We make electric motors for machine builders and run our own winding and assembly lines.
We need an AC servo motor with a holding brake and a multiturn encoder, to drive one axis of a machine or robot directly.

1. Output: 8.18 N m rated at 3,500 rpm, about 3 kW, in air up to 40 °C; 30 N m for 3 s.
2. The drive exists. It gives up to 480 V three-phase, 12 A continuous and 50 A for 3 s, 24 V for the brake and 7 to 12 V for a sine/cosine encoder. Its thermistor input must have reinforced insulation from the windings.
3. Mounting with the spigot and bolt circle of IEC 60072 FF165: spigot 130 j6, four 11 mm holes on a 165 mm circle. Shaft end 24 k6 x 50 mm with an 8 x 7 x 40 mm key.
4. Room: at most 240 mm behind the mounting face, 160 mm wide, and 120 mm above the shaft axis with the sockets. Mass under 12 kg.
5. Radial load at the middle of the shaft end: 1,070 N at 1,000 rpm and 740 N at 3,000 rpm, with a fifth of it along the shaft. Bearing life at least 20,000 h at either load.
6. When its supply fails, the brake holds at least 10 N m, without play.
7. Position stays absolute over at least 3,000 turns with the power off, without a battery.
8. IP65, with oil and water splashing the shaft exit.
9. Two M23 sockets, one for power and one for signals, to fit our cable sets.
10. The shaft seal and the encoder can each be changed without drawing the rotor.
11. 6,000 a year at a middle price. Tools must pay back at that number, and final assembly is by hand at one bench press.

---

**Torque in a short body**

The mounting flange is large and the length is limited, so the first question is the rotor's shape. Torque goes with rotor radius squared times length. I take a rotor surface radius of 28.4 mm and an iron length of 64 mm. At 30 N m the shear on that surface is 30 / (2π × 0.0284² × 0.064) = 92 kPa, and 25 kPa at the rated torque. A slimmer rotor of 20 mm radius would have less inertia, but at the same shear it needs 129 mm of iron. That adds 65 mm to a body of 217.5 mm and breaks the 240 mm limit. I accept the inertia, about 6.8 kg cm² with the brake.

Eight poles and twelve teeth let each coil sit on one tooth, with short ends that do not cross. In a one-piece stator the wire would have to pass slot openings of about 3 mm, which leaves hardly any room for a winding needle. So the stator is twelve segments, each wound in the open, then closed into a ring and laser welded. Each coil has 30 turns of 1.7 mm wire. I estimate 52 V per 1,000 rpm, so 182 V at 3,500 rpm, well inside the supply. More turns of thinner wire would need less current but more voltage; I keep 30, which by my estimate just fits the drive's current limits. My estimate is 8.9 N m at 11.2 A and 30.1 N m at 50 A. The second has almost no margin and must be tested; if it falls short, the iron must grow into the 22.5 mm of length still free.

The rotor carries 32 arc magnets of N42UH, 3.5 mm thick, in four packs. Each pack is turned 3.75° from the last, so together they share out one 15° period of cogging. A glass band 0.4 mm thick covers the magnets and leaves a running gap of 0.6 mm.

**Shaft loads and where the heat pushes**

The bearings stand 142.5 mm apart, and the load acts 53.5 mm ahead of the front one. At 1,070 N the front bearing takes 1,070 × 196 / 142.5 = 1,470 N and the rear one 400 N. A 6207 at the front (27 kN) lasts (27,000 / 1,470)³ million turns, about 100,000 h at 1,000 rpm.

The rear 6203 also takes the axial load, the push of the wave spring and, with the shaft pointing up, the rotor's own 22 N. There a spring of 120 N would bring its life just under 20,000 h. So I take one that is 4.6 mm high when free: squeezed to 3 mm, at 60 N/mm, it gives about 95 N, or 117 N with the rotor. At 3,000 rpm the bearing's equivalent load is then about 600 N. With 9.6 kN of capacity that gives about 23,000 h; at 1,000 rpm it is about 34,000 h. At a steady 3,500 rpm the 740 N would leave about 19,500 h, so I limit the load there to 700 N, which gives about 21,000 h.

Which bearing is fixed matters more than its size. The brake's gap is 0.3 mm. With the front bearing fixed, the 135 mm of aluminium from there to the rear shield, which carries the brake, would outgrow the steel by 135 × 11e-6 × 70 = 0.10 mm, a third of the gap. So the rear bearing is fixed, close to brake and encoder, and the front one floats. An O-ring in the front seat keeps the floating ring from creeping.

The C45 shaft sees 1,070 × 25 / 1,357 = 20 MPa of bending where the 24 mm end meets its shoulder, and 400 × 126 / 2,155 = 23 MPa where the 28 mm rotor seat begins, before the notch effect. Even tripled for notches, that is about 70 MPa, where C45 endures over 200 MPa of reversed bending.

**Holding the stator in warm aluminium**

A cast cup would need draft along its 133 mm: 1° is 2.3 mm a side to machine away. I choose an extruded 6063 tube between two end castings. Its corners are recessed for the mounting bolts, and the holes for the tie screws come with the profile.

The stator is shrunk in with 0.10 to 0.14 mm of interference. I estimate 93 °C at the housing under rated load, with the stator a little hotter, which takes away 0.09 mm. At the least 0.01 mm is left, and the welded ring's own tolerance, still to be set, can use that up. That is the weakest joint in the motor, so retaining compound and a 5 mm pin back it up. If the pin alone held 30 N m, it would carry 30 / 0.061 = 490 N, or 25 MPa in shear.

Four M4 x 165 screws clamp flange, housing and rear shield together. At 1.5 N m each pulls about 1.9 kN. At a friction of 0.1 the joint then holds 4 × 1,900 × 0.1 × 0.068 = 52 N m, above the 30 N m peak. The warm housing adds about 2 kN a screw. The total of 4 kN is a little over half the proof load of a 10.9 screw.

**Brake, encoder and seals**

The bought permanent magnet brake is 72 mm across and sits between rotor and rear bearing. Its estimated 1,070 N of hot clamping force, at a friction of 0.43 and a mean radius of 26 mm, makes 12 N m. The hub is pressed on as well as keyed, so it has no play.

The encoder counts 4,096 turns by gears. It seats in a taper in the shaft's end, and a flat spring keeps its body from turning.

The shaft seal runs on a 35 mm track at 6.4 m/s; the track's hardening isn't in the model yet and must be specified. Its friction heat comes on top of the motor's own, so it is FKM, with its main lip facing out. It sits in a carrier open to the front. O-rings close both housing joints, and a gasket squeezed from 2 to 1.5 mm closes the rear cover.

**Getting 24 coil ends to one socket**

Joining 24 coil ends by hand invites mistakes. They are soldered into a ring-shaped board instead, with a buried copper layer for each phase and one for the star point. A moulded guard covers the joints and walls the power leads off from the brake.

The power socket comes with its leads crimped on. They pass a 17 mm hole, are tied to the guard, and end in a phase plug, a brake header and an earth lug. The three thermistor beads have reinforced insulation and leads of their own, which touch no copper of the board. These end in a header on the guard, from which two wires run on to the signal socket.

**What 6,000 a year buys**

- The flange has a solid 11 mm plate, which a gravity die can feed; it is A356, then turned and drilled.
- Seal carrier, rear shield and cover are thin and detailed, so they are pressure die-cast in A380 with draft. The cover is used as cast.
- The 1,536 stator sheets and 128 rotor sheets in each motor are stamped. That is 9.2 million segments a year.
- Tooth insulators and lead guard are moulded in PA6-GF30. Slot liners and gasket are die-cut.
- Shaft, end plates and securing rings are turned; the encoder's spring is stamped.

**Building it on the press**

The shaft's tip stands on the anvil, with the flange round it on sprung pads. The housed stator is lowered over the rotor on guides. Then the brake hub goes on, and the rear end is pressed on by its bearing's inner ring. Both forces run down the shaft, and none crosses the front bearing. Tie screws, plugs, shim and circlip follow, then encoder, cover, seal and last the shaft key.

For service, the seal comes out from the front. The encoder comes out under the cover, where an M5 screw jacks it off its taper. The impregnated stator cannot be rewound.

**Check against the brief**

1. Rated and peak torque, and 40 °C air: to be tested. I estimate 190 W of loss at the rated point.
2. Drive: met on voltage and on the brake and encoder supplies. The thermistors' insulation is specified as reinforced and is to be tested, as are the currents. The 50 A peak is above the 30 A rating of power socket and phase plug: their makers must confirm it for 3 s, or both need larger contacts.
3. Flange and shaft end: met as drawn, with a spigot of 130.00 mm (inside j6), four 11 mm holes on 165 mm, a shaft end of 24.01 x 50 mm (inside k6) and its 8 x 7 x 40 mm key.
4. Room: met, with 217.5 mm behind the face, 141.2 mm wide at the rear shield and 107.5 mm above the axis. Mass: met, about 10.6 kg.
5. Bearing life: met for fatigue, about 23,000 h at the worse of the two loads, even with the shaft pointing up. Grease life isn't shown: near a 93 °C housing it may end sooner, so it must be worked out and the grease chosen to suit. Whether the front bearing runs quietly on only 95 N of spring must be tested.
6. Brake: 12 N m by estimate, to be tested. It will not hold the 30 N m peak.
7. Absolute turns: met, 4,096.
8. IP65: to be tested.
9. Sockets: two M23 are drawn, with 8 and 12 contacts. Whether they fit is open: their contacts are still to be checked against your cable sets, whose layouts we need.
10. Service: met for both.
11. Price and payback of the tools: not costed; quotes for tools and pieces must settle both before release. Final assembly: met, by hand at one press in the sequence above.

The bearings and brake are modest for a flange this size. An axis that needs more of either needs another motor.

design.py (build123d, millimetres) builds the pieces and their assembly, and ends with product, the parts list, where each made piece names the folder of its shop programs. Its other words: bodies: what moves as one, the first standing still; joins: how the copies of a body hold; joints: a tree, each at 0 in the pose drawn; flexible: thin and springy; cables: drawn only; order: each copy with the way it comes from, and how far; show: about six seconds of the product at work; stands: false if it is held, hung or bolted down; mounted: what a wall, door or bench holds; set: formed after fitting; in_place: wound, tied or threaded where it sits; carries: the load of its use; yearly: how many are made in a year; spec: the ratings, loads, sizes and flows of such a product; drives: what moves each axis. Part 1 of 3:

FILE: design.py
"""AC servo motor with holding brake and multiturn encoder: 8.18 N m, 3500 rpm, 8 poles, 12 teeth, IP65.

The motor's own z runs along the shaft from the flange face to the rear, its y is up. A size that ends in _AT is a station on that z.
"""
from functools import cache
from math import cos, degrees, radians, sin, tan

from build123d import *


# Stations
HOUSING_AT = 30
SHIELD_AT = 163
COVER_AT = 204
REAR_AT = 217.5
RECESS_AT = 14  # floor of the front recess
SPRING_AT = 17
FRONT_BEARING_AT = 20
STACK_AT = 50
BRAKE_AT = 129
REAR_BEARING_AT = 165
ARM_AT = 184

# Section of the body
BULGE_R = 70
SIDE_SLOPE = 11
NOTCH, NOTCH_R = 46, 7  # the corners are recessed for the mounting bolts
LOBE_R = 3
TOP, TOP_HALF, TOP_SHOULDER = 67.5, 36, 60.5
TIE_PLACES = [(sx * 56.5, sy * 38.5) for sx in (1, -1) for sy in (1, -1)]
LOBE_PLACES = [(y, x) for x, y in TIE_PLACES]  # cover screws
DOWEL_PLACE, DOWEL_D, DOWEL_L, DOWEL_DEEP = (30, 60.5), 3, 10, 5.5
DOWEL_TIGHT, DOWEL_FREE = 2.99, 3.2  # the registers centre, the dowels only clock
REGISTER_L, REGISTER_WALL, REGISTER_PLAY = 7, 4, 0.04
CORD, GROOVE_W, GROOVE_DEEP, GROOVE_FROM = 2, 2.7, 1.5, 2  # O-rings of the registers
STOCK, FLANGE_STOCK = 0.5, 1  # on machined faces of the pressure die castings, and of the flange
DRAFT, CORE_DRAFT = 1.5, 3
LEAD = 0.5  # lead-in chamfers

FLANGE_W, FLANGE_R, FLANGE_T = 138, 11, 11
COLLAR_DRAFT, COLLAR_GROWTH = 1, 0.55  # behind the plate the flange has the section of the body
SPIGOT_D, SPIGOT_H, SPIGOT_BORE = 130, 3.5, 120
BOLT_CIRCLE, BOLT_HOLE = 165, 11
FLANGE_EDGE = 0.4  # breaks the rim of the mounting face and both mouths of its holes
RING_GROOVE_AT, RING_GROOVE_IN, RING_GROOVE_OUT = 4, 49.5, 58.5
INNER_RING_AT, INNER_RING_R = 1, 47
RECESS_D = 83
FLANGE_FLOOR_AT, FLANGE_HOLE, FLANGE_HUB_R, FLANGE_HUB_AT, FLANGE_RIBS = 8.5, 62, 40.5, 36, 8
FRONT_REGISTER = 129
CREEP_CORD, CREEP_W, CREEP_DEEP, CREEP_AT = 1.5, 2, 1.25, 25  # an O-ring keeps the floating bearing from creeping in its seat

# Seal carrier
CARRIER_RIBS, CARRIER_RIB_W, CARRIER_RIB_IN, CARRIER_RIB_OUT = 18, 1.8, 23.5, 36
CARRIER_HUB_AT, CARRIER_RIB_AT, CARRIER_FACE_AT = 3.5, 7.5, 9
CARRIER_WALL, CARRIER_HOLE, CARRIER_PRESS, CARRIER_BACK_AT = 2.5, 37, 0.08, 13.5
SEAL_D, SEAL_W, SEAL_AT = 42, 7, 4  # lip seal 35 x 42 x 7, changed from the front with the motor closed

# Housing
HOUSING_L = SHIELD_AT - HOUSING_AT
STATOR_D, REAR_BORE, TIE_HOLLOW_D = 122, 118, 5.5
POWER_X, POWER_AT = 22.5, 137
SIGNAL_X, SIGNAL_AT = -22.5, 179.5
LEAD_HOLE = 17
PIN_D, PIN_L, PIN_TIGHT, PIN_SUNK, PIN_AT = 5, 8, 4.99, 0.7, 58  # through the underside into the keyway of a tooth: clocks and locks the stator
EARTH_AT, EARTH_WELL, EARTH_SUNK, EARTH_SEAL_T = 146, 9, 3.4, 1  # the earth screw, sunk in the underside

# Rear shield and cover
SHIELD_L = COVER_AT - SHIELD_AT
SHIELD_DRAFT, SHIELD_GROWTH = 0.85, 0.6  # the casting widens toward the cover by its draft
PAD_X, PAD_TOP, PAD_FROM, RAMP_SLOPE = 68, -10, 22, 15  # flats low on both sides
SCOOP_Z, SCOOP_R, SCOOP_DEEP = 12.5, 46, 1.2
WEB_T, SHIELD_HUB_R, SHIELD_HUB_H, SHIELD_WALL, TIE_BOSS_R, COVER_BOSS_R = 4.5, 25, 19, 4.8, 6.5, 5.5
TIE_L, TIE_GRIP, HEAD_ROOM = 165, 10, 8
TIE_SEAT = HOUSING_AT - TIE_GRIP + TIE_L - SHIELD_AT
POCKET_D, POCKET_DEEP = 7, 28  # core out the bosses, and end short of the cover screws
BAY_PLACES, BAY_D, BAY_FLOOR = [(60.5, -29), (-60.5, -29)], 7, 13  # core out the flats from within
BRAKE_CIRCLE, POST_X = 62, 29.5
BRAKE_LEAD_R, BRAKE_LEAD_ANGLE, BRAKE_LEAD_HOLE = 31.5, -22.5, 7.5  # behind the brake, which covers it
COVER_WALL, COVER_SEAT, COVER_RIM, GASKET_T, GASKET_GAP = 3, 5, 1.2, 2, 1.5  # the gasket, 50 Shore, is squeezed by a quarter
COVER_H, COVER_EDGE = REAR_AT - COVER_AT, 6.5
LUG_L, LUG_PLAY, KEYING_D, KEYING_L = 3, 0.15, 7.5, 5  # lugs centre the cover; two pegs in the bays let it seat one way only

# Shaft, end to IEC 60072: 24 k6 x 50 with a key DIN 6885 A 8 x 7 x 40
SHAFT_D, SHAFT_L = 24, 50
KEY, KEY_DEEP, KEY_AT = (8, 7, 40), 4, -25
KEY_ANGLE = 200
SHOULDER_D, TRACK_PLAY, SEAL_LEAD, SEAL_LEAD_L = 35, 0.05, 1.5, 2.6  # the track of the seal, h11, with the 30 degree lead-in of ISO 6194
# Shaft load: 1070 N at 1000 rpm, 740 N at 3000 rpm, and a fifth of it along the shaft. Both bearings then last over 20,000 h.
FRONT_BEARING, REAR_BEARING = (35, 72, 17, 46.9), (17, 40, 12, 24.4)  # 6207 and 6203: bore, outside, width, inner ring
COLLAR_D, ROTOR_SEAT, BRAKE_SEAT, SHAFT_END_AT = 42, 28, 20, 181
BRAKE_KEY, BRAKE_KEY_DEEP, BRAKE_KEY_AT = (6, 6, 22), 3.5, 144  # DIN 6885 A
ROTOR_KEY, ROTOR_KEY_DEEP, NOTCH_DEEP, KEY_PLAY = (4, 4, 63), 2.5, 1.8, 0.04  # clocks the pressed packs and backs up their fit
SHIM_T = 0.3  # picked from 0.1 to 0.6, so that the rear bearing has no end play and the brake keeps its gap
SHAFT_CLIP, BORE_CLIP = (16.2, 1, 1.1), (42.5, 1.75, 1.85)  # DIN 471 17 and DIN 472 40: groove, thickness, groove's width
TAPER_D, TAPER_L, TAPER_END = 8, 7.5, 5.5  # 1 in 3, for the encoder
SEAT_FIT, PRESS, HUB_PRESS = 0.01, 0.04, 0.03  # k5 and H7 at bearings; interference of the rotor packs and of the brake hub
SLIP, SLIP_L = 0.02, 6  # packs and hub slide this far onto their keys before their fit grips

# Stator
TEETH, SHEET, SHEETS = 12, 0.5, 128
STACK_L = SHEET * SHEETS
HALF_PITCH = 180 / TEETH
BORE_R, TOOTH_W, TIP_W, TIP_BACK, YOKE_FACE = 29, 10, 12, 30.5, 53  # teeth wide enough for three times the stall torque
TONGUE_AT_R, TONGUE_R, WELD_GROOVE_R = 57, 1.2, 1.2  # the seams lie in grooves, under the surface of the fit
KEYWAY_W, KEYWAY_DEEP, PEG_X, PEG_D = PIN_D + 0.1, 2.5, 56, 2.5
SHRINK = 0.1  # the least: the bore is 122 M7, so the fit is 0.1 to 0.14. It loses 0.09 at rated load (housing 93 C); a pin and retaining compound back it up
LINER_T, LINER_R, LINER_CUFF, LINER_LAP = 0.25, 0.25, 3, 4  # cuff and lap are the creepage paths to the iron
INSULATOR_WALL, INSULATOR_DRAFT, CHEEK_T, INNER_CHEEK_H, OUTER_CHEEK_H, OUTER_CHEEK_W = 1.2, 0.5, 1.4, 9, 15.5, 25
NOSE_R, PEG_L = 2, 2.5
CHEEK_FILLET, HOLLOW_FILLET = LINER_R + LINER_T, 0.6  # the creases of the liners bed in the fillets of the cheeks
COPPER_D, WIRE_D, WIRE_PITCH = 1.7, 1.76, 1.8  # bare, enamelled, and as wound
CROSSING, SWING = 0.5, 1.1  # each layer stands higher where it crosses the one below
LAYERS = (range(0, 22, 2), range(19, 0, -2), range(2, 12, 2), (7, 5, 3, 0.8))  # 30 turns, in half pitches from the yoke: 52 V at 1000 rpm, 0.33 ohm
JOG, JOG_FROM, JOG_TO, JOG_R = 1.8, 1.5, 4.5, 4  # the first tail steps out into a slot of the cheek
BOARD_AT = STACK_AT + STACK_L + OUTER_CHEEK_H  # the outer cheeks hold the bare pins of the phase header clear of the coil ends
BOARD_T, BOARD_D, BOARD_HOLE, TAIL_HOLE, PHASE_HOLE = 2, 116, 65, 2, 2.6
BOARD_TOP = BOARD_AT + BOARD_T
PHASE_R, PHASE_ANGLE, PHASE_PITCH, PHASE_W, PHASE_L = 45, -15, 7.5, 8, 22  # header and plug of the phases
PHASE_HEADER_H, PHASE_NOSE, PHASE_HEAD = 7, 4, 8
SENSOR_COILS, SENSOR_D, SENSOR_L, SENSOR_GROOVE = (3, 4, 5), 3.2, 10, 17  # a bead for each phase, in a groove between two turns of the second layer
NOTCH_D = 5  # for the leads of the beads, in the rims of board and guard

# Lead guard
GUARD_R, GUARD_WALL, GUARD_FLOOR, GUARD_OVER, GUARD_PLAY, GUARD_DRAFT = 38, 2, 1.5, 2, 0.3, 0.6  # the floor lies low enough for the phase plug to pass the lead hole
TOWER_R, TOWER_WALL, TOWER_AT, SENSOR_TOWER, BRAKE_TOWER, TOWER_PLAY = 42.5, 1.4, 169, 123, 300, 0.8  # two towers carry headers through the rear shield
HEADER, HEADER_R, HEADER_PROUD, HEADER_PITCH, PLUG_L, PLUG_SUNK = (4.5, 6, 9), 0.7, 1, 2, 11, 5
GUARD_FILLET, CHANNEL_R = TOWER_WALL / 2, 1.2  # where towers, wall and floor meet, and in the wire channel of a tower
GATE_SUNK = 0.7  # keeps the gate's vestige, 0.5 at most, off the housing's bore
BUNDLE_R, BUNDLE_ANGLE, BUNDLE_D, STRAP_W, STRAP_T = 50, 33, 8, 2.5, 1  # the power leads are tied to the floor here

# Rotor
POLES, PACKS = 8, 4
STAGGER = 360 / (2 * TEETH) / PACKS  # the four packs share out one period of the cogging
PACK_TURNS = [STAGGER * (k - (PACKS - 1) / 2) - 360 / PACKS * k - 180 / POLES for k in range(PACKS)]  # each lies on the key with another notch
PACK_L = STACK_L / PACKS
CORE_R, MAGNET_T, MAGNET_ARC, NUB_H = 24.5, 3.5, 38, 1  # at 50 A the magnets see 720 kA/m; their knee at 120 C is 900
LIGHT_HOLE, LIGHT_CIRCLE, INDEX_HOLE = 6, 39, 1.5
PLATE_T, PLATE_RIM, PLATE_STEP_R = 5, 1.5, 27
PLATE_BORE = ROTOR_SEAT + PRESS + 0.03  # slides over the seat, and is bonded
BANDAGE_T, RING_D, RING_W, RING_EDGE = 0.4, 57, 3, 0.3

# Brake and encoder
BRAKE_D, BRAKE_GAP = 72, 0.3
INNER_POLE_R, BYPASS_GAP, BRAKE_MAGNET_BORE = 22, 0.3, 57  # to release, the coil turns the magnet's flux from the armature into the bypass gap between the poles
ARM_T, ARM_HOLES_Y, ARM_LINK, ARM_RING_R, ARM_RING_W, ARM_EAR_Y = 0.3, 13, 1, 19, 5, 15
ENCODER_AT = ARM_AT + ARM_T
ENCODER_D, ENCODER_BODY_H, ENCODER_H, ENCODER_SHAFT_TOP = 36, 12, 27, 20
JACK_L = 8  # M5 in the encoder's shaft: a screw on a loose pin jacks it out of the taper

# Connectors: M23 x 1 on a base of 25 square with screws on a square of 19.8
THREAD_D, BARREL_D, BARREL_BORE, BASE_W, BASE_SCREWS = 23, 22, 20, 25, 19.8
POWER_H, POWER_BASE, POWER_RING = 40, 5, 23.5
SIGNAL_H, SIGNAL_BASE, SIGNAL_RING = 25.5, 4, 8.8
CONTACT_L, CONTACT_SUNK = 19, 3

# Tapped holes: pitch, tap drill and clearance hole
THREADS = {2.5: (0.45, 2.05, 2.9), 3: (0.5, 2.5, 3.4), 4: (0.7, 3.3, 4.5)}
# size, depth of the thread, depth of the drill
TIE_TAP, COVER_TAP, TAPER_TAP = (4, 11.5, 13.5), (4, 8.5, 10.5), (4, 19, 22)
POST_TAP, POWER_TAP, SIGNAL_TAP = (3, 7, 9), (2.5, 6, 7.5), (2.5, 5.2, 6.3)
DRILL_POINT = 140

ON_FLOOR = (Align.CENTER, Align.CENTER, Align.MIN)


def polar(r, angle):
    return r * cos(radians(angle)), r * sin(radians(angle))


def turned_by(point, angle):
    spot = Vector(*point[:2]).rotate(Axis.Z, angle)
    return spot.X, spot.Y


def slope(angle):
    return tan(radians(angle))


def figure(corners, plane=Plane.XY):
    """A closed sketch through corners (a, b) or (a, b, radius)."""
    with BuildSketch(plane) as sketch:
        with BuildLine():
            FilletPolyline(*[c[:2] for c in corners], radius=[c[2] if len(c) > 2 else 0 for c in corners], close=True)
        make_face()
    return sketch.sketch


def section(corners):
    """The half section (r, z) of a round piece."""
    return figure(corners, Plane.XZ)


def ring_section(inner, outer, z0, z1, edge=0):
    if not edge:
        return section([(inner, z0), (outer, z0), (outer, z1), (inner, z1)])
    return section([(inner + edge, z0), (outer - edge, z0), (outer, z0 + edge), (outer, z1 - edge), (outer - edge, z1), (inner + edge, z1), (inner, z1 - edge), (inner, z0 + edge)])


def sector(inner, outer, angle):
    """A piece of a ring, centred on +x."""
    with BuildSketch() as sketch:
        Circle(outer)
        Circle(inner, mode=Mode.SUBTRACT)
        Polygon((0, 0), polar(2 * outer, -angle / 2), polar(2 * outer, angle / 2), mode=Mode.INTERSECT)
    return sketch.sketch


def drafted(sketch, height, angle):
    """A level sketch drawn up (or down) by height, narrowing by the draft angle."""
    way = (0, 0, 1 if height > 0 else -1)
    with BuildPart() as body:
        extrude(sketch, abs(height), dir=way)
        draft([f for f in body.faces() if abs(f.normal_at().Z) < 0.5], Plane(sketch.faces()[0].center(), z_dir=way), angle)
    return body.part


def core_pin(d, start, end, angle):
    """A cast hole or boss: d across at z = start, narrowing toward z = end."""
    with BuildPart() as pin:
        revolve(section([(0, start), (d / 2, start), (d / 2 - abs(end - start) * slope(angle), end), (0, end)]), Axis.Z)
    return pin.part


@cache
def blind_hole(d, depth, thread=0, thread_depth=0):
    """A drilled hole with its point, going down from the origin; tapped if a thread is given."""
    mouth = [(thread / 2, 0), (thread / 2, -thread_depth), (d / 2, -thread_depth)] if thread else [(d / 2, 0)]
    with BuildPart() as hole:
        revolve(section([(0, 0), *mouth, (d / 2, -depth), (0, -depth - d / 2 / slope(DRILL_POINT / 2))]), Axis.Z)
    return hole.part


def tapped_hole(size, thread_depth, depth):
    return blind_hole(THREADS[size][1], depth, size, thread_depth)


def side_x(y, grow=0):
    """Where the sloping side of the body lies at height y."""
    return (BULGE_R + grow - abs(y) * sin(radians(SIDE_SLOPE))) / cos(radians(SIDE_SLOPE))


def side_y(x, grow=0):
    return (BULGE_R + grow - x * cos(radians(SIDE_SLOPE))) / sin(radians(SIDE_SLOPE))


def body_corners(grow=0, top=TOP, pads=False):
    """The body's section: bulging sides, recessed corners, a flat top for the connectors. The flat underside is"""
    notch, lobe = NOTCH + grow, side_x(NOTCH + grow, grow)
    low_side = [(PAD_X + grow, -side_y(PAD_X + grow, grow), NOTCH_R), (PAD_X + grow, -notch, LOBE_R)] if pads else [(lobe, -notch, LOBE_R)]
    half = [(TOP_HALF + grow, top, LOBE_R), (notch, TOP_SHOULDER + grow, LOBE_R), (notch, notch, NOTCH_R), (lobe, notch, LOBE_R), (side_x(0, grow), 0, BULGE_R + grow),
            *low_side, (notch, -notch, NOTCH_R), (notch, -lobe, LOBE_R), (side_y(TOP + grow, grow), -TOP - grow, NOTCH_R)]
    return half + [(-x, y, r) for x, y, r in reversed(half)]


def register_profile(d, z, way):
    """A centring spigot of diameter d with its O-ring groove, from the joint face at z to its tip."""
    r, root = (d - REGISTER_PLAY) / 2, d / 2 - GROOVE_DEEP
    steps = [(r, 0), (r, GROOVE_FROM), (root, GROOVE_FROM), (root, GROOVE_FROM + GROOVE_W), (r, GROOVE_FROM + GROOVE_W), (r, REGISTER_L - LEAD), (r - LEAD, REGISTER_L)]
    return [(x, z + way * h) for x, h in steps]


def base_screws(x, z):
    return [(x + sx * BASE_SCREWS / 2, z + sz * BASE_SCREWS / 2) for sx in (1, -1) for sz in (1, -1)]


def on_top(x, z, height=0):
    """A place on the flat top, with its z pointing up."""
    return Location((x, TOP + height, z), (-90, 0, 0))


def underneath(z, depth=0):
    """A place in the flat underside, with its z pointing down."""
    return Location((0, depth - TOP, z), (90, 0, 0))


def facing_front(x, y, z):
    return Location((x, y, z), (180, 0, 0))


# ---------------------------------------------------------------- housings

FLANGE_SEAT_R = (FRONT_BEARING[1] + 2 * SEAT_FIT) / 2
FLANGE_BORE = [(FLANGE_SEAT_R + LEAD, FLANGE_HUB_AT), (FLANGE_SEAT_R, FLANGE_HUB_AT - LEAD), (FLANGE_SEAT_R, SPRING_AT), (FLANGE_HOLE / 2, SPRING_AT), (FLANGE_HOLE / 2, RECESS_AT)]
FLANGE_RECESS = [(RECESS_D / 2 + LEAD, INNER_RING_AT), (RECESS_D / 2, INNER_RING_AT + LEAD), (RECESS_D / 2, RECESS_AT), (FLANGE_HOLE / 2, RECESS_AT)]
FLANGE_SPIGOT = [(SPIGOT_D / 2 - LEAD, -SPIGOT_H), (SPIGOT_D / 2, -SPIGOT_H + LEAD), (SPIGOT_D / 2, 0)]
FLANGE_REGISTER = [(FRONT_REGISTER / 2 + LEAD, HOUSING_AT), (FRONT_REGISTER / 2, HOUSING_AT - 3 * LEAD), (FRONT_REGISTER / 2, HOUSING_AT - REGISTER_L - LEAD)]
CREEP_GROOVE = (FLANGE_SEAT_R + CREEP_DEEP, CREEP_AT - CREEP_W / 2, CREEP_AT + CREEP_W / 2)
BOLT_PLACES = [polar(BOLT_CIRCLE / 2, 45 + 90 * k) for k in range(4)]


@cache
def flange_casting():
    """The flange as it leaves its gravity die, parted at its front face. Its collar ends in a closed land for the housing."""
    front, back, wall, seat, step = -FLANGE_STOCK, HOUSING_AT + FLANGE_STOCK, FRONT_REGISTER / 2 - FLANGE_STOCK, FLANGE_SEAT_R - FLANGE_STOCK, SPRING_AT + 1.5
    plate_top = FLANGE_W / 2 - (FLANGE_T - front) * slope(DRAFT) - 0.2
    with BuildPart() as collar:  # its top rises to the edge of the plate
        add(drafted(figure(body_corners(COLLAR_GROWTH, TOP + 2), Plane.XY.offset(front)), back - front, COLLAR_DRAFT))
        ramp = [(plate_top, front), (plate_top, FLANGE_T), (TOP, back), (FLANGE_W, back), (FLANGE_W, front)]
        extrude(figure(ramp, Plane.YZ), FLANGE_W, both=True, mode=Mode.SUBTRACT)
    with BuildPart() as casting:
        with BuildSketch(Plane.XY.offset(front)):
            RectangleRounded(FLANGE_W, FLANGE_W, FLANGE_R)
        extrude(amount=FLANGE_T - front, taper=DRAFT)
        add(collar.part)
        Cylinder(wall + 1, 2 * FLANGE_W, mode=Mode.SUBTRACT)
        # spigot, ring groove, inner ring, recess and, behind them, bearing hub and the inside of the collar
        revolve(section([
            (SPIGOT_D / 2 + 1.2, front), (SPIGOT_D / 2 + 1, -SPIGOT_H), (SPIGOT_BORE / 2, -SPIGOT_H), (RING_GROOVE_OUT, RING_GROOVE_AT, 1),
            (RING_GROOVE_IN, RING_GROOVE_AT, 1), (INNER_RING_R, INNER_RING_AT, 1), (RECESS_D / 2 - 1, INNER_RING_AT), (RECESS_D / 2 - 1.6, RECESS_AT - FLANGE_STOCK, 1),
            (FLANGE_HOLE / 2 - 1.3, RECESS_AT - FLANGE_STOCK), (FLANGE_HOLE / 2 - 1, SPRING_AT + FLANGE_STOCK), (seat - 0.7, SPRING_AT + FLANGE_STOCK, 1), (seat, FLANGE_HUB_AT),
            (FLANGE_HUB_R, FLANGE_HUB_AT, 1), (FLANGE_HUB_R + 0.6, step, 1.5), (RECESS_D / 2 + 4, step, 2.5), (RECESS_D / 2 + 4.6, FLANGE_FLOOR_AT, 1.5),
            (wall - 0.8, FLANGE_FLOOR_AT, 1.5), (wall, back), (wall + 2, back), (wall + 2, front)]), Axis.Z)
        with PolarLocations(0, FLANGE_RIBS, 180 / FLANGE_RIBS):
            add(flange_rib())
        with Locations(*BOLT_PLACES):
            add(core_pin(BOLT_HOLE - 2, FLANGE_T, front, CORE_DRAFT), mode=Mode.SUBTRACT)
    return casting.part


def flange_rib():
    """From the bearing hub down to the collar"""
    inner, outer, foot = FLANGE_HUB_R - 1, FRONT_REGISTER / 2 + 1, FLANGE_FLOOR_AT - 1
    with BuildPart() as rib:
        with BuildSketch(Plane.XY.offset(foot)):
            with Locations(((inner + outer) / 2, 0)):
                Rectangle(outer - inner + 2, 4)
        extrude(amount=FLANGE_HUB_AT - foot, taper=2)
        crest = [(outer, HOUSING_AT - REGISTER_L - 3), (inner + 12, HOUSING_AT - REGISTER_L - 1.5), (inner, FLANGE_HUB_AT - 4)]
        extrude(section([(inner, SPRING_AT - 1), (RECESS_D / 2 + 2, SPRING_AT - 1), (RECESS_D / 2 + 2, foot), (outer, foot), *crest]), 3, both=True, mode=Mode.INTERSECT)
    return rib.part


def make_flange():
    inside, floor = FLANGE_HUB_R + 20, FLANGE_REGISTER[-1][1]
    with BuildPart() as flange:
        add(flange_casting())
        revolve(section([*FLANGE_SPIGOT, (FLANGE_W, 0), (FLANGE_W, -SPIGOT_H)]), Axis.Z, mode=Mode.SUBTRACT)
        revolve(section([*FLANGE_REGISTER, (inside, floor), (inside, FLANGE_HUB_AT), (FLANGE_W, FLANGE_HUB_AT), (FLANGE_W, HOUSING_AT)]), Axis.Z, mode=Mode.SUBTRACT)
        revolve(section([(0, FLANGE_HUB_AT), *FLANGE_BORE, *FLANGE_RECESS[-2::-1], (0, INNER_RING_AT)]), Axis.Z, mode=Mode.SUBTRACT)
        revolve(ring_section(0, *CREEP_GROOVE), Axis.Z, mode=Mode.SUBTRACT)
        chamfer(flange.faces().filter_by(Plane.XY).filter_by_position(Axis.Z, -LEAD, LEAD)[0].outer_wire().edges(), FLANGE_EDGE)
        with Locations(*BOLT_PLACES):
            Hole(BOLT_HOLE / 2)
        chamfer(flange.edges(Select.LAST).filter_by(GeomType.CIRCLE), FLANGE_EDGE)
        with Locations(*[(x, y, HOUSING_AT) for x, y in TIE_PLACES]):
            add(tapped_hole(*TIE_TAP), mode=Mode.SUBTRACT)
        with Locations((*DOWEL_PLACE, HOUSING_AT)):
            add(blind_hole(DOWEL_TIGHT, DOWEL_DEEP), mode=Mode.SUBTRACT)
    return flange.part


CARRIER_R = (RECESS_D + CARRIER_PRESS) / 2
CARRIER_RIM = [(CARRIER_R - LEAD, RECESS_AT), (CARRIER_R, RECESS_AT - LEAD), (CARRIER_R, CARRIER_FACE_AT)]
CARRIER_SEAT = [(SEAL_D / 2 + LEAD, CARRIER_HUB_AT), (SEAL_D / 2, CARRIER_HUB_AT + LEAD), (SEAL_D / 2, SEAL_AT + SEAL_W), (CARRIER_HOLE / 2, SEAL_AT + SEAL_W), (CARRIER_HOLE / 2, CARRIER_BACK_AT)]


@cache
def carrier_casting():
    """The ribbed ring as it leaves the die, parted at its face."""
    back, shoulder, seat = CARRIER_FACE_AT + CARRIER_WALL, SEAL_AT + SEAL_W - STOCK, SEAL_D / 2
    with BuildPart() as casting:
        revolve(section([
            (seat - 0.25, CARRIER_HUB_AT), (seat + 2, CARRIER_HUB_AT, 0.8), (seat + 2.3, CARRIER_FACE_AT, 0.8), (CARRIER_R + 0.6, CARRIER_FACE_AT),
            (CARRIER_R + 0.35, RECESS_AT + STOCK), (CARRIER_R - 2.5, RECESS_AT + STOCK), (CARRIER_R - 2.9, back, 1), (seat + 2.8, back, 0.8), (seat + 2.5, CARRIER_BACK_AT),
            (CARRIER_HOLE / 2 - 0.55, CARRIER_BACK_AT), (CARRIER_HOLE / 2 - 0.3, shoulder), (seat - 0.75, shoulder, 0.8)]), Axis.Z)
        with BuildSketch(Plane.XY.offset(CARRIER_FACE_AT)):
            with PolarLocations((CARRIER_RIB_IN + CARRIER_RIB_OUT) / 2 - 0.5, CARRIER_RIBS, 90):
                Rectangle(CARRIER_RIB_OUT - CARRIER_RIB_IN + 2, CARRIER_RIB_W + 0.5)
        extrude(amount=CARRIER_RIB_AT - CARRIER_FACE_AT, taper=10)
    return casting.part


def make_seal_carrier():
    with BuildPart() as carrier:
        add(carrier_casting())
        revolve(section([(0, RECESS_AT), *CARRIER_RIM, (RECESS_D, CARRIER_FACE_AT), (RECESS_D, RECESS_AT + 1), (0, RECESS_AT + 1)]), Axis.Z, mode=Mode.SUBTRACT)
        revolve(section([(0, CARRIER_HUB_AT), *CARRIER_SEAT, (0, CARRIER_BACK_AT)]), Axis.Z, mode=Mode.SUBTRACT)
    return carrier.part


STATOR_STOP = STACK_AT + STACK_L - HOUSING_AT
HOUSING_BORE = [(STATOR_D / 2 + LEAD, -REGISTER_L), (STATOR_D / 2, 3 * LEAD - REGISTER_L), (STATOR_D / 2, STATOR_STOP), (REAR_BORE / 2, STATOR_STOP),
                (REAR_BORE / 2, HOUSING_L - 3 * LEAD), (REAR_BORE / 2 + 2 * LEAD, HOUSING_L)]


def make_housing():
    power = POWER_AT - HOUSING_AT
    with BuildPart() as housing:
        with BuildSketch(Plane.XY.offset(-REGISTER_L)):
            add(figure(body_corners()))
            with Locations(*TIE_PLACES):
                Circle(TIE_HOLLOW_D / 2, mode=Mode.SUBTRACT)
        extrude(amount=REGISTER_L + HOUSING_L)
        revolve(section([(0, -REGISTER_L), *HOUSING_BORE, (0, HOUSING_L)]), Axis.Z, mode=Mode.SUBTRACT)
        revolve(section([*register_profile(FRONT_REGISTER, 0, -1), (FLANGE_W, -REGISTER_L), (FLANGE_W, 0)]), Axis.Z, mode=Mode.SUBTRACT)
        with Locations(underneath(PIN_AT - HOUSING_AT)):
            Hole(PIN_TIGHT / 2, depth=TOP / 3)
        with Locations(underneath(EARTH_AT - HOUSING_AT)):
            CounterBoreHole(THREADS[4][2] / 2, EARTH_WELL / 2, EARTH_SUNK, depth=TOP / 3)
        with Locations(on_top(POWER_X, power)):
            Hole(LEAD_HOLE / 2, depth=TOP / 3)
        with Locations(*[on_top(x, z) for x, z in base_screws(POWER_X, power)]):
            add(tapped_hole(*POWER_TAP), mode=Mode.SUBTRACT)
        with Locations(facing_front(*DOWEL_PLACE, 0), (*DOWEL_PLACE, HOUSING_L)):
            add(blind_hole(DOWEL_FREE, DOWEL_DEEP), mode=Mode.SUBTRACT)
    return housing.part


SHIELD_SEAT_R = (REAR_BEARING[1] + 2 * SEAT_FIT) / 2
SHIM_AT = REAR_BEARING_AT + REAR_BEARING[2]
CLIP_AT = SHIM_AT + SHIM_T
SHAFT_GROOVE, BORE_GROOVE = [(CLIP_AT + thickness - width, CLIP_AT + thickness) for _, thickness, width in (SHAFT_CLIP, BORE_CLIP)]
SHIELD_BORE = [(SHIELD_SEAT_R + LEAD, 0), (SHIELD_SEAT_R, LEAD), (SHIELD_SEAT_R, SHIELD_HUB_H - LEAD), (SHIELD_SEAT_R + LEAD, SHIELD_HUB_H)]
SHIELD_FLOOR_R = REAR_BORE / 2 - REGISTER_WALL
POST_H = ARM_AT - SHIELD_AT
BRAKE_PLACES = [polar(BRAKE_CIRCLE / 2, 45 + 90 * k) for k in range(4)]
BRAKE_LEAD_PLACE = polar(BRAKE_LEAD_R, BRAKE_LEAD_ANGLE)
TOWERS = [Rot(0, 0, angle) * Pos(TOWER_R, 0) for angle in (SENSOR_TOWER, BRAKE_TOWER)]


def tower_outline(z, grow=0):
    """A tower of the lead guard, about the middle of its header: a wall behind it and one on each side"""
    back, front, side = HEADER[0] / 2 + TOWER_WALL + grow, HEADER[0] / 2 + grow, HEADER[1] / 2 + TOWER_WALL + grow
    return figure([(x, y, 0.6 + grow) for x, y in ((-back, -side), (front, -side), (front, side), (-back, side))], Plane.XY.offset(z))


def encoder_room(z, inset=0):
    """The room in the rear shield and the cover: an even wall, with a boss round each screw"""
    grow, corner = SHIELD_GROWTH - SHIELD_WALL - inset, 2 * NOTCH - 2 - inset
    top, bottom, side = TOP - SHIELD_WALL - inset, TOP + grow, (side_x(0, grow) - corner * slope(SIDE_SLOPE)) / (1 - slope(SIDE_SLOPE))
    bay = [(TOP_HALF - 2 - inset, top), LOBE_PLACES[0], (LOBE_PLACES[0][0], corner - LOBE_PLACES[0][0])]
    half = [*bay, (side, corner - side), (side_x(0, grow), 0, BULGE_R + grow), (side, side - corner), (corner - side, -side), (side_y(bottom, grow), -bottom, NOTCH_R)]
    with BuildSketch(Plane.XY.offset(z)) as room:
        add(figure(half + [(-c[0], *c[1:]) for c in reversed(half)]))
        for places, r in ((TIE_PLACES, TIE_BOSS_R), (LOBE_PLACES, COVER_BOSS_R)):
            with Locations(*places):
                Circle(r + inset, mode=Mode.SUBTRACT)
    return room.sketch


@cache
def shield_casting():
    """The rear shield as it leaves the die, parted at its rear face; a slide on each side forms the scoop."""
    front, back, register, seat = -STOCK, SHIELD_L + STOCK, REAR_BORE / 2, SHIELD_SEAT_R
    rear_face, web = Plane.XY.offset(back), Plane.XY.offset(WEB_T)
    notch, pad = NOTCH + SHIELD_GROWTH, PAD_X + SHIELD_GROWTH
    ramp = [(pad + 1, PAD_FROM + 1.3 / slope(RAMP_SLOPE)), (pad - 0.3 - (PAD_FROM - front) * slope(RAMP_SLOPE), front), (0, front), (0, back), (pad + 1, back)]
    with BuildPart() as side_pad:
        add(drafted(figure([(side_x(notch) - 6, PAD_TOP), (side_x(notch) - 6, -notch), (pad, -notch, LOBE_R), (pad, PAD_TOP)], rear_face), front - back, SHIELD_DRAFT))
        extrude(section(ramp), BULGE_R, both=True, mode=Mode.INTERSECT)
    with BuildPart() as casting:
        add(drafted(figure(body_corners(SHIELD_GROWTH, TOP + 1), rear_face), front - back, SHIELD_DRAFT))
        add([side_pad.part, mirror(side_pad.part, Plane.YZ, mode=Mode.PRIVATE)])
        with Locations(*[Location((side * (BULGE_R + SCOOP_R - SCOOP_DEEP), 0, SCOOP_Z), (90, 0, 0)) for side in (1, -1)]):
            Cylinder(SCOOP_R, BULGE_R, mode=Mode.SUBTRACT)
        # register, and the encoder's room round the bearing hub
        revolve(section([(SHIELD_FLOOR_R - 0.7, front), (SHIELD_FLOOR_R - 0.3, -REGISTER_L), (register + 0.3, -REGISTER_L), (register + 0.6, front)]), Axis.Z)
        add(drafted(encoder_room(back), WEB_T - back, DRAFT), mode=Mode.SUBTRACT)
        revolve(section([(0, front), (SHIELD_HUB_R + 1.5, front), (SHIELD_HUB_R + 1.5, WEB_T), (SHIELD_HUB_R, WEB_T + 1.5), (SHIELD_HUB_R - 0.7, SHIELD_HUB_H, 1), (0, SHIELD_HUB_H)]), Axis.Z)
        add(core_pin(2 * seat - 0.5, SHIELD_HUB_H, front, 2), mode=Mode.SUBTRACT)
        with BuildSketch(web):
            with PolarLocations((SHIELD_HUB_R + TOP - 3) / 2, 4):
                Rectangle(TOP - SHIELD_HUB_R + 1, 3.5)
        extrude(amount=7, taper=CORE_DRAFT)
        with Locations((POST_X, 0), (-POST_X, 0)):
            add(core_pin(8.4, WEB_T, POST_H + STOCK, CORE_DRAFT))
        with Locations(*[(SIGNAL_X + side * BASE_SCREWS / 2, TOP - 5) for side in (1, -1)]):  # metal under the signal connector's screws
            add(core_pin(7.2, WEB_T, SIGNAL_AT - SHIELD_AT + BASE_SCREWS / 2 + 2.5, DRAFT))
        with Locations(DOWEL_PLACE):
            add(core_pin(7, WEB_T, DOWEL_DEEP + 2.5, CORE_DRAFT))
        with Locations(*TOWERS):
            add(drafted(tower_outline(WEB_T, TOWER_PLAY + 0.4), front - WEB_T, CORE_DRAFT + 1), mode=Mode.SUBTRACT)
        with Locations(BRAKE_LEAD_PLACE):
            add(core_pin(BRAKE_LEAD_HOLE, WEB_T, front, CORE_DRAFT + 1), mode=Mode.SUBTRACT)
        # the bosses are cored from both ends
        with Locations(*TIE_PLACES):
            add(core_pin(HEAD_ROOM - 0.5, back, TIE_SEAT + STOCK, 2.2), mode=Mode.SUBTRACT)
            add(core_pin(THREADS[4][2] - 0.4, front, TIE_SEAT + STOCK, DRAFT), mode=Mode.SUBTRACT)
        with Locations(*BAY_PLACES):
            add(core_pin(BAY_D, back, BAY_FLOOR, 2), mode=Mode.SUBTRACT)
        with Locations(*LOBE_PLACES):
            add(core_pin(POCKET_D + 0.6, front, POCKET_DEEP, DRAFT), mode=Mode.SUBTRACT)
            add(core_pin(2.9, back, back - 8.5, CORE_DRAFT), mode=Mode.SUBTRACT)
    return casting.part


def make_rear_shield():
    register, signal = register_profile(REAR_BORE, 0, -1), SIGNAL_AT - SHIELD_AT
    with BuildPart() as shield:
        add(shield_casting())
        revolve(section([*register, (FLANGE_W, -REGISTER_L), (FLANGE_W, 0)]), Axis.Z, mode=Mode.SUBTRACT)
        revolve(section([(0, -REGISTER_L), (SHIELD_FLOOR_R, -REGISTER_L), (SHIELD_FLOOR_R, 0), *SHIELD_BORE, (0, SHIELD_HUB_H)]), Axis.Z, mode=Mode.SUBTRACT)
        revolve(ring_section(0, BORE_CLIP[0] / 2, *[z - SHIELD_AT for z in BORE_GROOVE]), Axis.Z, mode=Mode.SUBTRACT)
        revolve(ring_section(0, FLANGE_W, SHIELD_L, SHIELD_L + 1), Axis.Z, mode=Mode.SUBTRACT)
        revolve(ring_section(0, POST_X + 6, POST_H, SHIELD_L), Axis.Z, mode=Mode.SUBTRACT)
        with Locations(on_top(0, SHIELD_L / 2)):
            Box(FLANGE_W, FLANGE_W, 2, align=ON_FLOOR, mode=Mode.SUBTRACT)
        with Locations(on_top(SIGNAL_X, signal)):
            Hole(LEAD_HOLE / 2, depth=TOP / 3)
        with Locations(*[on_top(x, z) for x, z in base_screws(SIGNAL_X, signal)]):
            add(tapped_hole(*SIGNAL_TAP), mode=Mode.SUBTRACT)
        with Locations(*[(x, y, SHIELD_L) for x, y in TIE_PLACES]):
            CounterBoreHole(THREADS[4][2] / 2, HEAD_ROOM / 2, SHIELD_L - TIE_SEAT)
        with Locations(*[(x, y, SHIELD_L) for x, y in LOBE_PLACES]):
            add(tapped_hole(*COVER_TAP), mode=Mode.SUBTRACT)
        with Locations(*BRAKE_PLACES):
            Hole(THREADS[4][2] / 2)
        with Locations((POST_X, 0, POST_H), (-POST_X, 0, POST_H)):
            add(tapped_hole(*POST_TAP), mode=Mode.SUBTRACT)
        with Locations(facing_front(*DOWEL_PLACE, 0)):
            add(blind_hole(DOWEL_TIGHT, DOWEL_DEEP), mode=Mode.SUBTRACT)
    return shield.part


def crown(sunk=0):
    """The cover's back seen from above: flat between the recessed corners, falling to both sides."""
    edge = COVER_EDGE - (COVER_H - COVER_EDGE) * 2 / (BULGE_R - NOTCH)
    half = [(BULGE_R + 2, -REGISTER_L), (BULGE_R + 2, edge - sunk), (NOTCH + 2, COVER_H - sunk, 10)]
    return section(half + [(-c[0], *c[1:]) for c in reversed(half)])


def gasket_outline(play=0):
    inset = COVER_RIM + play
    return figure(body_corners(SHIELD_GROWTH - inset, TOP - inset, pads=True))


def gasket_window():
    with BuildSketch() as window:
        add(encoder_room(0))
        with Locations(*BAY_PLACES):
            Circle(BAY_D / 2)
    return window.sketch


def cover_rib(wall):
    """Along x, with a lug that reaches into the rear shield beside its wall"""
    lug = wall - LUG_PLAY
    with BuildPart() as rib:
        add(drafted(figure([(0, -1.8), (FLANGE_W, -1.8), (FLANGE_W, 1.8), (0, 1.8)], Plane.XY.offset(COVER_H)), -COVER_H - LUG_L, 2))
        extrude(section([(ENCODER_D / 2 + 6, COVER_H), (ENCODER_D / 2 + 7, 6), (lug - 4, 3), (lug - 3.5, -LUG_L), (lug - 0.6, -LUG_L), (lug - 0.1, -1), (lug + 0.05, GASKET_GAP + 1),
                         (lug + 2.5, GASKET_GAP + 1.5), (lug + 2.5, COVER_H)]), 2, both=True, mode=Mode.INTERSECT)
    return rib.part


def make_rear_cover():
    """Used as cast. Its rim bears on the rear shield and limits the gasket's squeeze; four ribs end in lugs that centre it."""
    side, bottom = BULGE_R + SHIELD_GROWTH - SHIELD_WALL, TOP + SHIELD_GROWTH - SHIELD_WALL
    with BuildPart() as room:
        add(drafted(encoder_room(0), COVER_H, CORE_DRAFT))
        with Locations(*TIE_PLACES):
            add(core_pin(POCKET_D - 1, 0, COVER_H, CORE_DRAFT))
        extrude(crown(COVER_WALL), FLANGE_W, both=True, mode=Mode.INTERSECT)
    with BuildPart() as ribs:
        for k, wall in enumerate((side, TOP - SHIELD_WALL, side, bottom)):
            with Locations(Rot(0, 0, 90 * k)):
                add(cover_rib(wall))
        with Locations(*BAY_PLACES):
            add(core_pin(KEYING_D, COVER_H, -KEYING_L, CORE_DRAFT))
        extrude(crown(COVER_WALL / 2), FLANGE_W, both=True, mode=Mode.INTERSECT)
    with BuildPart() as cover:
        add(drafted(figure(body_corners(SHIELD_GROWTH, pads=True)), COVER_H, DRAFT))
        extrude(crown(), FLANGE_W, both=True, mode=Mode.INTERSECT)
        add(drafted(gasket_outline(), GASKET_GAP, CORE_DRAFT), mode=Mode.SUBTRACT)
        add(room.part, mode=Mode.SUBTRACT)
        add(ribs.part)
        with Locations(*LOBE_PLACES):  # sunk screw heads
            add(core_pin(HEAD_ROOM + 0.5, COVER_H, COVER_SEAT, CORE_DRAFT), mode=Mode.SUBTRACT)
            add(core_pin(THREADS[4][2] + 0.6, COVER_SEAT, 0, CORE_DRAFT + 1), mode=Mode.SUBTRACT)
    return cover.part


def make_cover_gasket():
    """Also closes the wells of the tie screws"""
    with BuildPart() as gasket:
        with BuildSketch():
            add(gasket_outline(0.3))
            add(gasket_window(), mode=Mode.SUBTRACT)
            with Locations(*LOBE_PLACES):
                Circle(THREADS[4][2] / 2, mode=Mode.SUBTRACT)
        extrude(amount=GASKET_T)
    return gasket.part


# ---------------------------------------------------------------- stator

def tooth_outline():
    """One segment of the stator, its tooth along x, with a tongue on one joint and a groove in the other."""
    outer = (STATOR_D + SHRINK) / 2
    with BuildSketch() as tooth:
        add(sector(BORE_R, outer, 2 * HALF_PITCH))
        slot = [(0, TIP_W / 2), (TIP_BACK, TIP_W / 2), (TIP_BACK, TOOTH_W / 2), (YOKE_FACE, TOOTH_W / 2), (YOKE_FACE, outer), (0, outer)]
        add([figure(slot), figure([(x, -y) for x, y in reversed(slot)])], mode=Mode.SUBTRACT)
        with Locations(polar(TONGUE_AT_R, HALF_PITCH)):
            Circle(TONGUE_R)
        with Locations(polar(TONGUE_AT_R, -HALF_PITCH)):
            Circle(TONGUE_R + 0.03, mode=Mode.SUBTRACT)
        with Locations(polar(outer, HALF_PITCH), polar(outer, -HALF_PITCH)):
            Circle(WELD_GROOVE_R, mode=Mode.SUBTRACT)
        with Locations((STATOR_D / 2, 0)):  # the winding machine grips here, and the lowest tooth takes the pin
            RectangleRounded(2 * KEYWAY_DEEP, KEYWAY_W, 0.25, mode=Mode.SUBTRACT)
        with Locations((PEG_X, 0)):
            Circle(PEG_D / 2, mode=Mode.SUBTRACT)
    return tooth.sketch


def make_stator_lamination():
    with BuildPart() as lamination:
        extrude(tooth_outline(), SHEET, dir=(0, 0, 1))
    return lamination.part


def slot_edge(x, off):
    """How far from the tooth's middle the slot's middle plane lies at x, less off."""
    return (x * sin(radians(HALF_PITCH)) - off) / cos(radians(HALF_PITCH))


def liner_corners(inset):
    """The liner's path at inset from its outside: short flap, tip, flank, yoke, and the long flap that laps over the short one."""
    near, far, flank, play = TIP_BACK + inset, YOKE_FACE - inset, TOOTH_W / 2 + inset, 0.02
    under, over = inset + LINER_T + 2 * play, inset + play
    ends = [turned_by((TIP_BACK / cos(radians(HALF_PITCH)) + along, -off), HALF_PITCH) for along, off in ((LINER_LAP + 1, under), (1, over))]
    return [ends[0], (near, slot_edge(near, under)), (near, flank), (far, flank), (far, slot_edge(far, over)), ends[1]]


LINER_L = STACK_L + 2 * LINER_CUFF


def make_slot_liner():
    """One sheet wraps a coil's side over the whole stack. It goes on as a U; its two flaps are folded over once the tooth is wound."""
    outside, inside = [[(*c, r if 0 < k < 5 else 0) for k, c in enumerate(liner_corners(inset))] for inset, r in ((0, LINER_R + LINER_T), (LINER_T, LINER_R))]
    with BuildPart() as liner:
        extrude(figure(outside + inside[::-1]), LINER_L / 2, both=True)
    return liner.part


# The wire of the first layer: its middle beside the yoke and beside the tooth, the radius of its corners, and their centres
COIL_START, COIL_SIDE, COIL_R = YOKE_FACE - LINER_T - WIRE_PITCH / 2, TOOTH_W / 2 + LINER_T + WIRE_PITCH / 2, NOSE_R + LINER_T + WIRE_PITCH / 2
CORNER_Y, CORNER_Z, LAYER_STEP = TOOTH_W / 2 - NOSE_R, LINER_L / 2, WIRE_PITCH * cos(radians(30))
TURNS = [(COIL_START - k * WIRE_PITCH / 2, layer) for layer, places in enumerate(LAYERS) for k in places]
TAIL_END = BOARD_TOP + 1 - STACK_AT - STACK_L / 2
FIRST_TAIL, LAST_TAIL = (COIL_START + JOG, -COIL_SIDE), (TURNS[-1][0], COIL_SIDE + TURNS[-1][1] * LAYER_STEP)
FIRST_RUN = [(*FIRST_TAIL, TAIL_END), (*FIRST_TAIL, CORNER_Z + JOG_TO), (COIL_START, -COIL_SIDE, CORNER_Z + JOG_FROM), (COIL_START, -COIL_SIDE, CORNER_Z)]


def nose_room():
    """The hollow under an insulator's nose."""
    with BuildSketch() as mouth:
        with Locations(((TIP_BACK + YOKE_FACE) / 2, 0)):
            RectangleRounded(YOKE_FACE - TIP_BACK - 1, TOOTH_W - 2 * INSULATOR_WALL, 1)
    with BuildPart() as room:
        add(drafted(mouth.sketch, LINER_CUFF + NOSE_R + LINER_T - INSULATOR_WALL, CORE_DRAFT))
        fillet(room.edges().group_by(Axis.Z)[-1], HOLLOW_FILLET)
    return room.part

def make_tooth_insulator():
    """Caps a tooth's end between the cuffs of the liners: a nose and two cheeks. A peg in the yoke and a fork over the tip locate it."""
    inner, outer, top = TIP_BACK - CHEEK_T, YOKE_FACE + CHEEK_T, LINER_CUFF + NOSE_R + LINER_T
    wide, fork = slot_edge(inner, 0.1), TIP_W / 2 + 0.1
    with BuildPart() as insulator:
        for near, far, side, height in ((inner, TIP_BACK, wide, INNER_CHEEK_H), (YOKE_FACE, outer, OUTER_CHEEK_W / 2, OUTER_CHEEK_H), (outer - 0.5, PEG_X + 2, TOOTH_W / 2, INSULATOR_WALL)):
            add(drafted(figure([(near, -side), (far, -side), (far, side), (near, side)]), height, INSULATOR_DRAFT))
        nose = [(-TOOTH_W / 2, 0), (TOOTH_W / 2, 0), (TOOTH_W / 2, top, NOSE_R + LINER_T), (-TOOTH_W / 2, top, NOSE_R + LINER_T)]
        extrude(figure(nose, Plane.YZ.offset(TIP_BACK - CHEEK_T / 2)), YOKE_FACE - TIP_BACK + CHEEK_T, dir=(1, 0, 0))
        fillet(insulator.edges().filter_by(Edge.is_interior), CHEEK_FILLET)
        add(nose_room(), mode=Mode.SUBTRACT)
        with Locations((YOKE_FACE + CHEEK_T / 2, -COIL_SIDE, OUTER_CHEEK_H)):  # slot for the first tail
            add(drafted(figure([(-CHEEK_T, -1.2), (CHEEK_T, -1.2), (CHEEK_T, 1.2), (-CHEEK_T, 1.2)]), LINER_CUFF - OUTER_CHEEK_H, INSULATOR_DRAFT), mode=Mode.SUBTRACT)
        with Locations((PEG_X, 0)):
            add(core_pin(PEG_D - 0.1, 0, -PEG_L, CORE_DRAFT))
        for side in (1, -1):
            add(drafted(figure([(x, side * y) for x, y in ((inner, fork), (TIP_BACK, fork), (TIP_BACK, wide), (inner, wide))[::side]]), -PEG_L, CORE_DRAFT))
    return insulator.part


def coil_bends():
    """Each bend as (start, heading, end, heading, radius). The wire moves on by a pitch in the two rear bends, and swings out there to climb a layer."""
    corners = [(*FIRST_RUN[-1], 0)]
    for (x, layer), (next_x, next_layer) in zip(TURNS, TURNS[1:] + TURNS[-1:]):
        r, next_r = [COIL_R + n * LAYER_STEP for n in (layer, next_layer)]
        middle = (x + next_x) / 2 if next_layer == layer else x + SWING * (-1) ** next_layer
        corners += [(x, -CORNER_Y - r, -CORNER_Z - r, r), (x, CORNER_Y + r, -CORNER_Z - r, r), (middle, CORNER_Y + r, CORNER_Z + r + layer * CROSSING, r),
                    (next_x, -CORNER_Y - next_r, CORNER_Z + next_r + next_layer * CROSSING, (2 * r + next_r) / 3)]
    corners[-2:] = [(*LAST_TAIL, TAIL_END, 0)]
    bends = []
    for before, (x, y, z, r), after in zip(corners, corners[1:], corners[2:]):
        into, out = Vector(0, y - before[1], z - before[2]).normalized(), Vector(0, after[1] - y, after[2] - z).normalized()
        reach = r * slope(into.get_angle(out) / 2)
        bends.append((Vector(before[0], y, z) - into * reach, into, Vector(x, y, z) + out * reach, out, r))
    return bends


def make_coil():
    """Round enamelled wire, wound on the insulated tooth in four nested layers; both tails run on to the link board."""
    with BuildPart() as coil:
        with BuildLine() as path:
            FilletPolyline(*FIRST_RUN, radius=JOG_R)
            last = FIRST_RUN[-1]
            for start, into, end, out, r in coil_bends():
                shift, angle, inward = end.X - start.X, into.get_angle(out), Vector(0, -into.Z, into.Y)
                if abs(shift) < LEAD:
                    Line(last, start)
                    last = TangentArc(start, end, tangent=into) @ 1
                else:  # a piece of a helix, eased into the straights
                    helix = [start + (into * sin(radians(angle * t)) + inward * (1 - cos(radians(angle * t)))) * r + Vector(shift * t, 0, 0) for t in (0.25, 0.5, 0.75)]
                    Line(last, start - into * r / 5)
                    last = Spline(start - into * r / 5, *helix, end + out * r / 5, tangents=(into, out), tangent_scalars=(1, 1)) @ 1
            Line(last, (*LAST_TAIL, TAIL_END))
        with BuildSketch(Plane(FIRST_RUN[0])):
            Circle(WIRE_D / 2)
        sweep(path=path.wire())
    return coil.part


COIL_ANGLES = [2 * HALF_PITCH * k for k in range(TEETH)]
COIL_STARTS, COIL_ENDS = [[turned_by(tail, a) for a in COIL_ANGLES] for tail in (FIRST_TAIL, LAST_TAIL)]
SENSOR_R = COIL_START - SENSOR_GROOVE * WIRE_PITCH / 2
SENSOR_AT = STACK_AT + STACK_L + LINER_CUFF + COIL_R + LAYER_STEP + CROSSING + ((WIRE_D + SENSOR_D) ** 2 - WIRE_PITCH ** 2) ** 0.5 / 2
PHASE_PLACES = [turned_by((PHASE_R, k * PHASE_PITCH), PHASE_ANGLE) for k in (-1, 0, 1)]
NOTCH_PLACE = polar(BOARD_D / 2, SENSOR_TOWER)


def make_link_board():
    """Joins four coils in series for each phase, and the phases in star, on buried layers. It carries nothing but the winding."""
    with BuildPart() as board:
        with BuildSketch():
            Circle(BOARD_D / 2)
            for places, d in (([(0, 0)], BOARD_HOLE), (COIL_STARTS + COIL_ENDS, TAIL_HOLE), (PHASE_PLACES, PHASE_HOLE), ([NOTCH_PLACE], NOTCH_D)):
                with Locations(*places):
                    Circle(d / 2, mode=Mode.SUBTRACT)
        extrude(amount=BOARD_T)
    return board.part


GUARD_TOP, GUARD_H, GUARD_RIM = GUARD_OVER + GUARD_FLOOR, SHIELD_AT - GUARD_PLAY - BOARD_TOP, REAR_BORE / 2 - GUARD_PLAY
HEADER_AT, BUNDLE_AT = TOWER_AT + HEADER_PROUD - HEADER[2], BOARD_TOP + GUARD_TOP + BUNDLE_D / 2


def guard_outline(inset=0):
    """Round, with a flat on -x in which the gate lies."""
    with BuildSketch() as outline:
        Circle(GUARD_RIM - inset)
        with Locations((GATE_SUNK + inset - GUARD_RIM, 0)):
            Rectangle(GUARD_RIM, GUARD_RIM, align=(Align.MAX, Align.CENTER), mode=Mode.SUBTRACT)
    return outline.sketch


def solder_room():
    """The hollow under the guard's floor."""
    with BuildSketch() as mouth:
        add(guard_outline(GUARD_FLOOR))
        Circle(GUARD_R + GUARD_WALL - 0.2, mode=Mode.SUBTRACT)
    with BuildPart() as room:
        add(drafted(mouth.sketch, GUARD_OVER, CORE_DRAFT))
        fillet(room.edges().group_by(Axis.Z)[-1], GUARD_FILLET)
    return room.part


def make_lead_guard():
    """Covers the solder joints and walls the leads off from the brake; with the housing and the rear shield it makes a closed channel."""
    lean, top, ledge = (GUARD_H - GUARD_TOP) * slope(GUARD_DRAFT), TOWER_AT - BOARD_TOP, HEADER_AT - BOARD_TOP
    back, half, wall = -HEADER[0] / 2, HEADER[1] / 2, GUARD_R + GUARD_WALL
    foot = tower_outline(GUARD_TOP, (top - GUARD_TOP) * slope(GUARD_DRAFT))
    with BuildSketch(Plane.XY.offset(GUARD_TOP)) as plan:  # the wall, with both towers blended into it
        Circle(wall)
        with Locations(*TOWERS):
            add(foot)
        fillet(plan.vertices(Select.LAST).filter_by(lambda v: abs(Vector(v.X, v.Y).length - wall) < 0.01), GUARD_FILLET)
    with BuildPart() as tower:
        add(drafted(foot, top - GUARD_TOP, GUARD_DRAFT))
        chamfer(tower.edges().group_by(Axis.Z)[-1], LEAD)
    with BuildPart() as channel:  # the seat of the header, and under its ledge the way of the wires
        for side, r, start, end, angle in ((half, HEADER_R, top, ledge, 0.1), (half - 0.5, CHANNEL_R, ledge, GUARD_TOP, GUARD_DRAFT)):
            add(drafted(figure([(back, -side, r), (2 * half, -side, r), (2 * half, side, r), (back, side, r)], Plane.XY.offset(start)), end - start, angle))
    with BuildPart() as guard:
        add(drafted(plan.sketch, GUARD_H - GUARD_TOP, GUARD_DRAFT))
        with Locations(*TOWERS):
            add(tower.part)
            add(channel.part, mode=Mode.SUBTRACT)
        add(drafted(guard_outline(), GUARD_TOP, DRAFT))
        fillet(guard.faces().filter_by(Plane.XY).filter_by_position(Axis.Z, GUARD_TOP - LEAD, GUARD_TOP + LEAD).edges(), GUARD_FILLET)
        add(solder_room(), mode=Mode.SUBTRACT)
        revolve(section([(0, 0), (GUARD_R, 0), (GUARD_R + lean, GUARD_H - 3 * LEAD), (GUARD_R + lean + LEAD, GUARD_H), (0, GUARD_H)]), Axis.Z, mode=Mode.SUBTRACT)
        with BuildSketch(Plane.XY.offset(GUARD_TOP)) as openings:
            with Locations(Location(polar(PHASE_R, PHASE_ANGLE), PHASE_ANGLE)):  # fits round the phase header, which clocks the guard
                RectangleRounded(PHASE_W + 0.4, PHASE_L + 0.4, 0.5)
            with Locations(*[Location(polar(BUNDLE_R + side * (BUNDLE_D / 2 + STRAP_T), BUNDLE_ANGLE), BUNDLE_ANGLE) for side in (1, -1)]):
                RectangleRounded(2 * STRAP_T, STRAP_W + 1, 0.4)
            with Locations(NOTCH_PLACE):
                Circle(NOTCH_D / 2)
        extrude(openings.sketch, -GUARD_TOP, mode=Mode.SUBTRACT)
    return guard.part


# ---------------------------------------------------------------- rotor

FRONT_PLATE_AT, STACK_MIDDLE, REAR_PLATE_AT = STACK_AT - PLATE_T, STACK_AT + STACK_L / 2, STACK_AT + STACK_L
ROTOR_KEY_AT = REAR_PLATE_AT - ROTOR_KEY[2] / 2
ROTOR_GRIP_AT, HUB_GRIP_AT, HUB_BORE_AT = REAR_PLATE_AT - SLIP_L, BRAKE_KEY_AT + BRAKE_KEY[2] / 2 - SLIP_L, REAR_BEARING_AT - 4  # where the two press seats and the hub's seat end
# key, radius of its floor, radius of its seat, station
KEYWAYS = [(key, d / 2 - deep, d / 2, z) for key, d, deep, z in ((KEY, SHAFT_D, KEY_DEEP, KEY_AT), (ROTOR_KEY, ROTOR_SEAT, ROTOR_KEY_DEEP, ROTOR_KEY_AT), (BRAKE_KEY, BRAKE_SEAT, BRAKE_KEY_DEEP, BRAKE_KEY_AT))]
# diameter and the station where it ends, from the tip to the rear
SHAFT_STEPS = [(SHAFT_D + SEAT_FIT, 0), (SHOULDER_D - TRACK_PLAY, SPRING_AT), (FRONT_BEARING[0] + SEAT_FIT, FRONT_BEARING_AT + FRONT_BEARING[2]), (COLLAR_D, FRONT_PLATE_AT),
               (ROTOR_SEAT + PRESS, ROTOR_GRIP_AT), (ROTOR_SEAT - SLIP, REAR_PLATE_AT + PLATE_T + 1), (ROTOR_SEAT - 2, BRAKE_AT),
               (BRAKE_SEAT + HUB_PRESS, HUB_GRIP_AT), (BRAKE_SEAT - SLIP, HUB_BORE_AT), (REAR_BEARING[0] + SEAT_FIT, SHAFT_END_AT)]


def shaft_profile():
    """The shaft's steps as (r, z), each with a lead-in on its outer corner; a small step is all lead-in."""
    points = []
    for (before, z), (after, _) in zip([(0, -SHAFT_L), *SHAFT_STEPS], [*SHAFT_STEPS, (0, None)]):
        r0, r1, (across, along) = before / 2, after / 2, (SEAL_LEAD, SEAL_LEAD_L) if z == 0 else (LEAD, LEAD)
        if abs(r1 - r0) < LEAD:
            points += [(r0, z), (r1, z + LEAD)] if r1 > r0 else [(r0, z - LEAD), (r1, z)]
        else:
            points += [(r0, z), (r1 - across, z), (r1, z + along)] if r1 > r0 else [(r0, z - along), (r0 - across, z), (r1, z)]
    return points[1:-1]
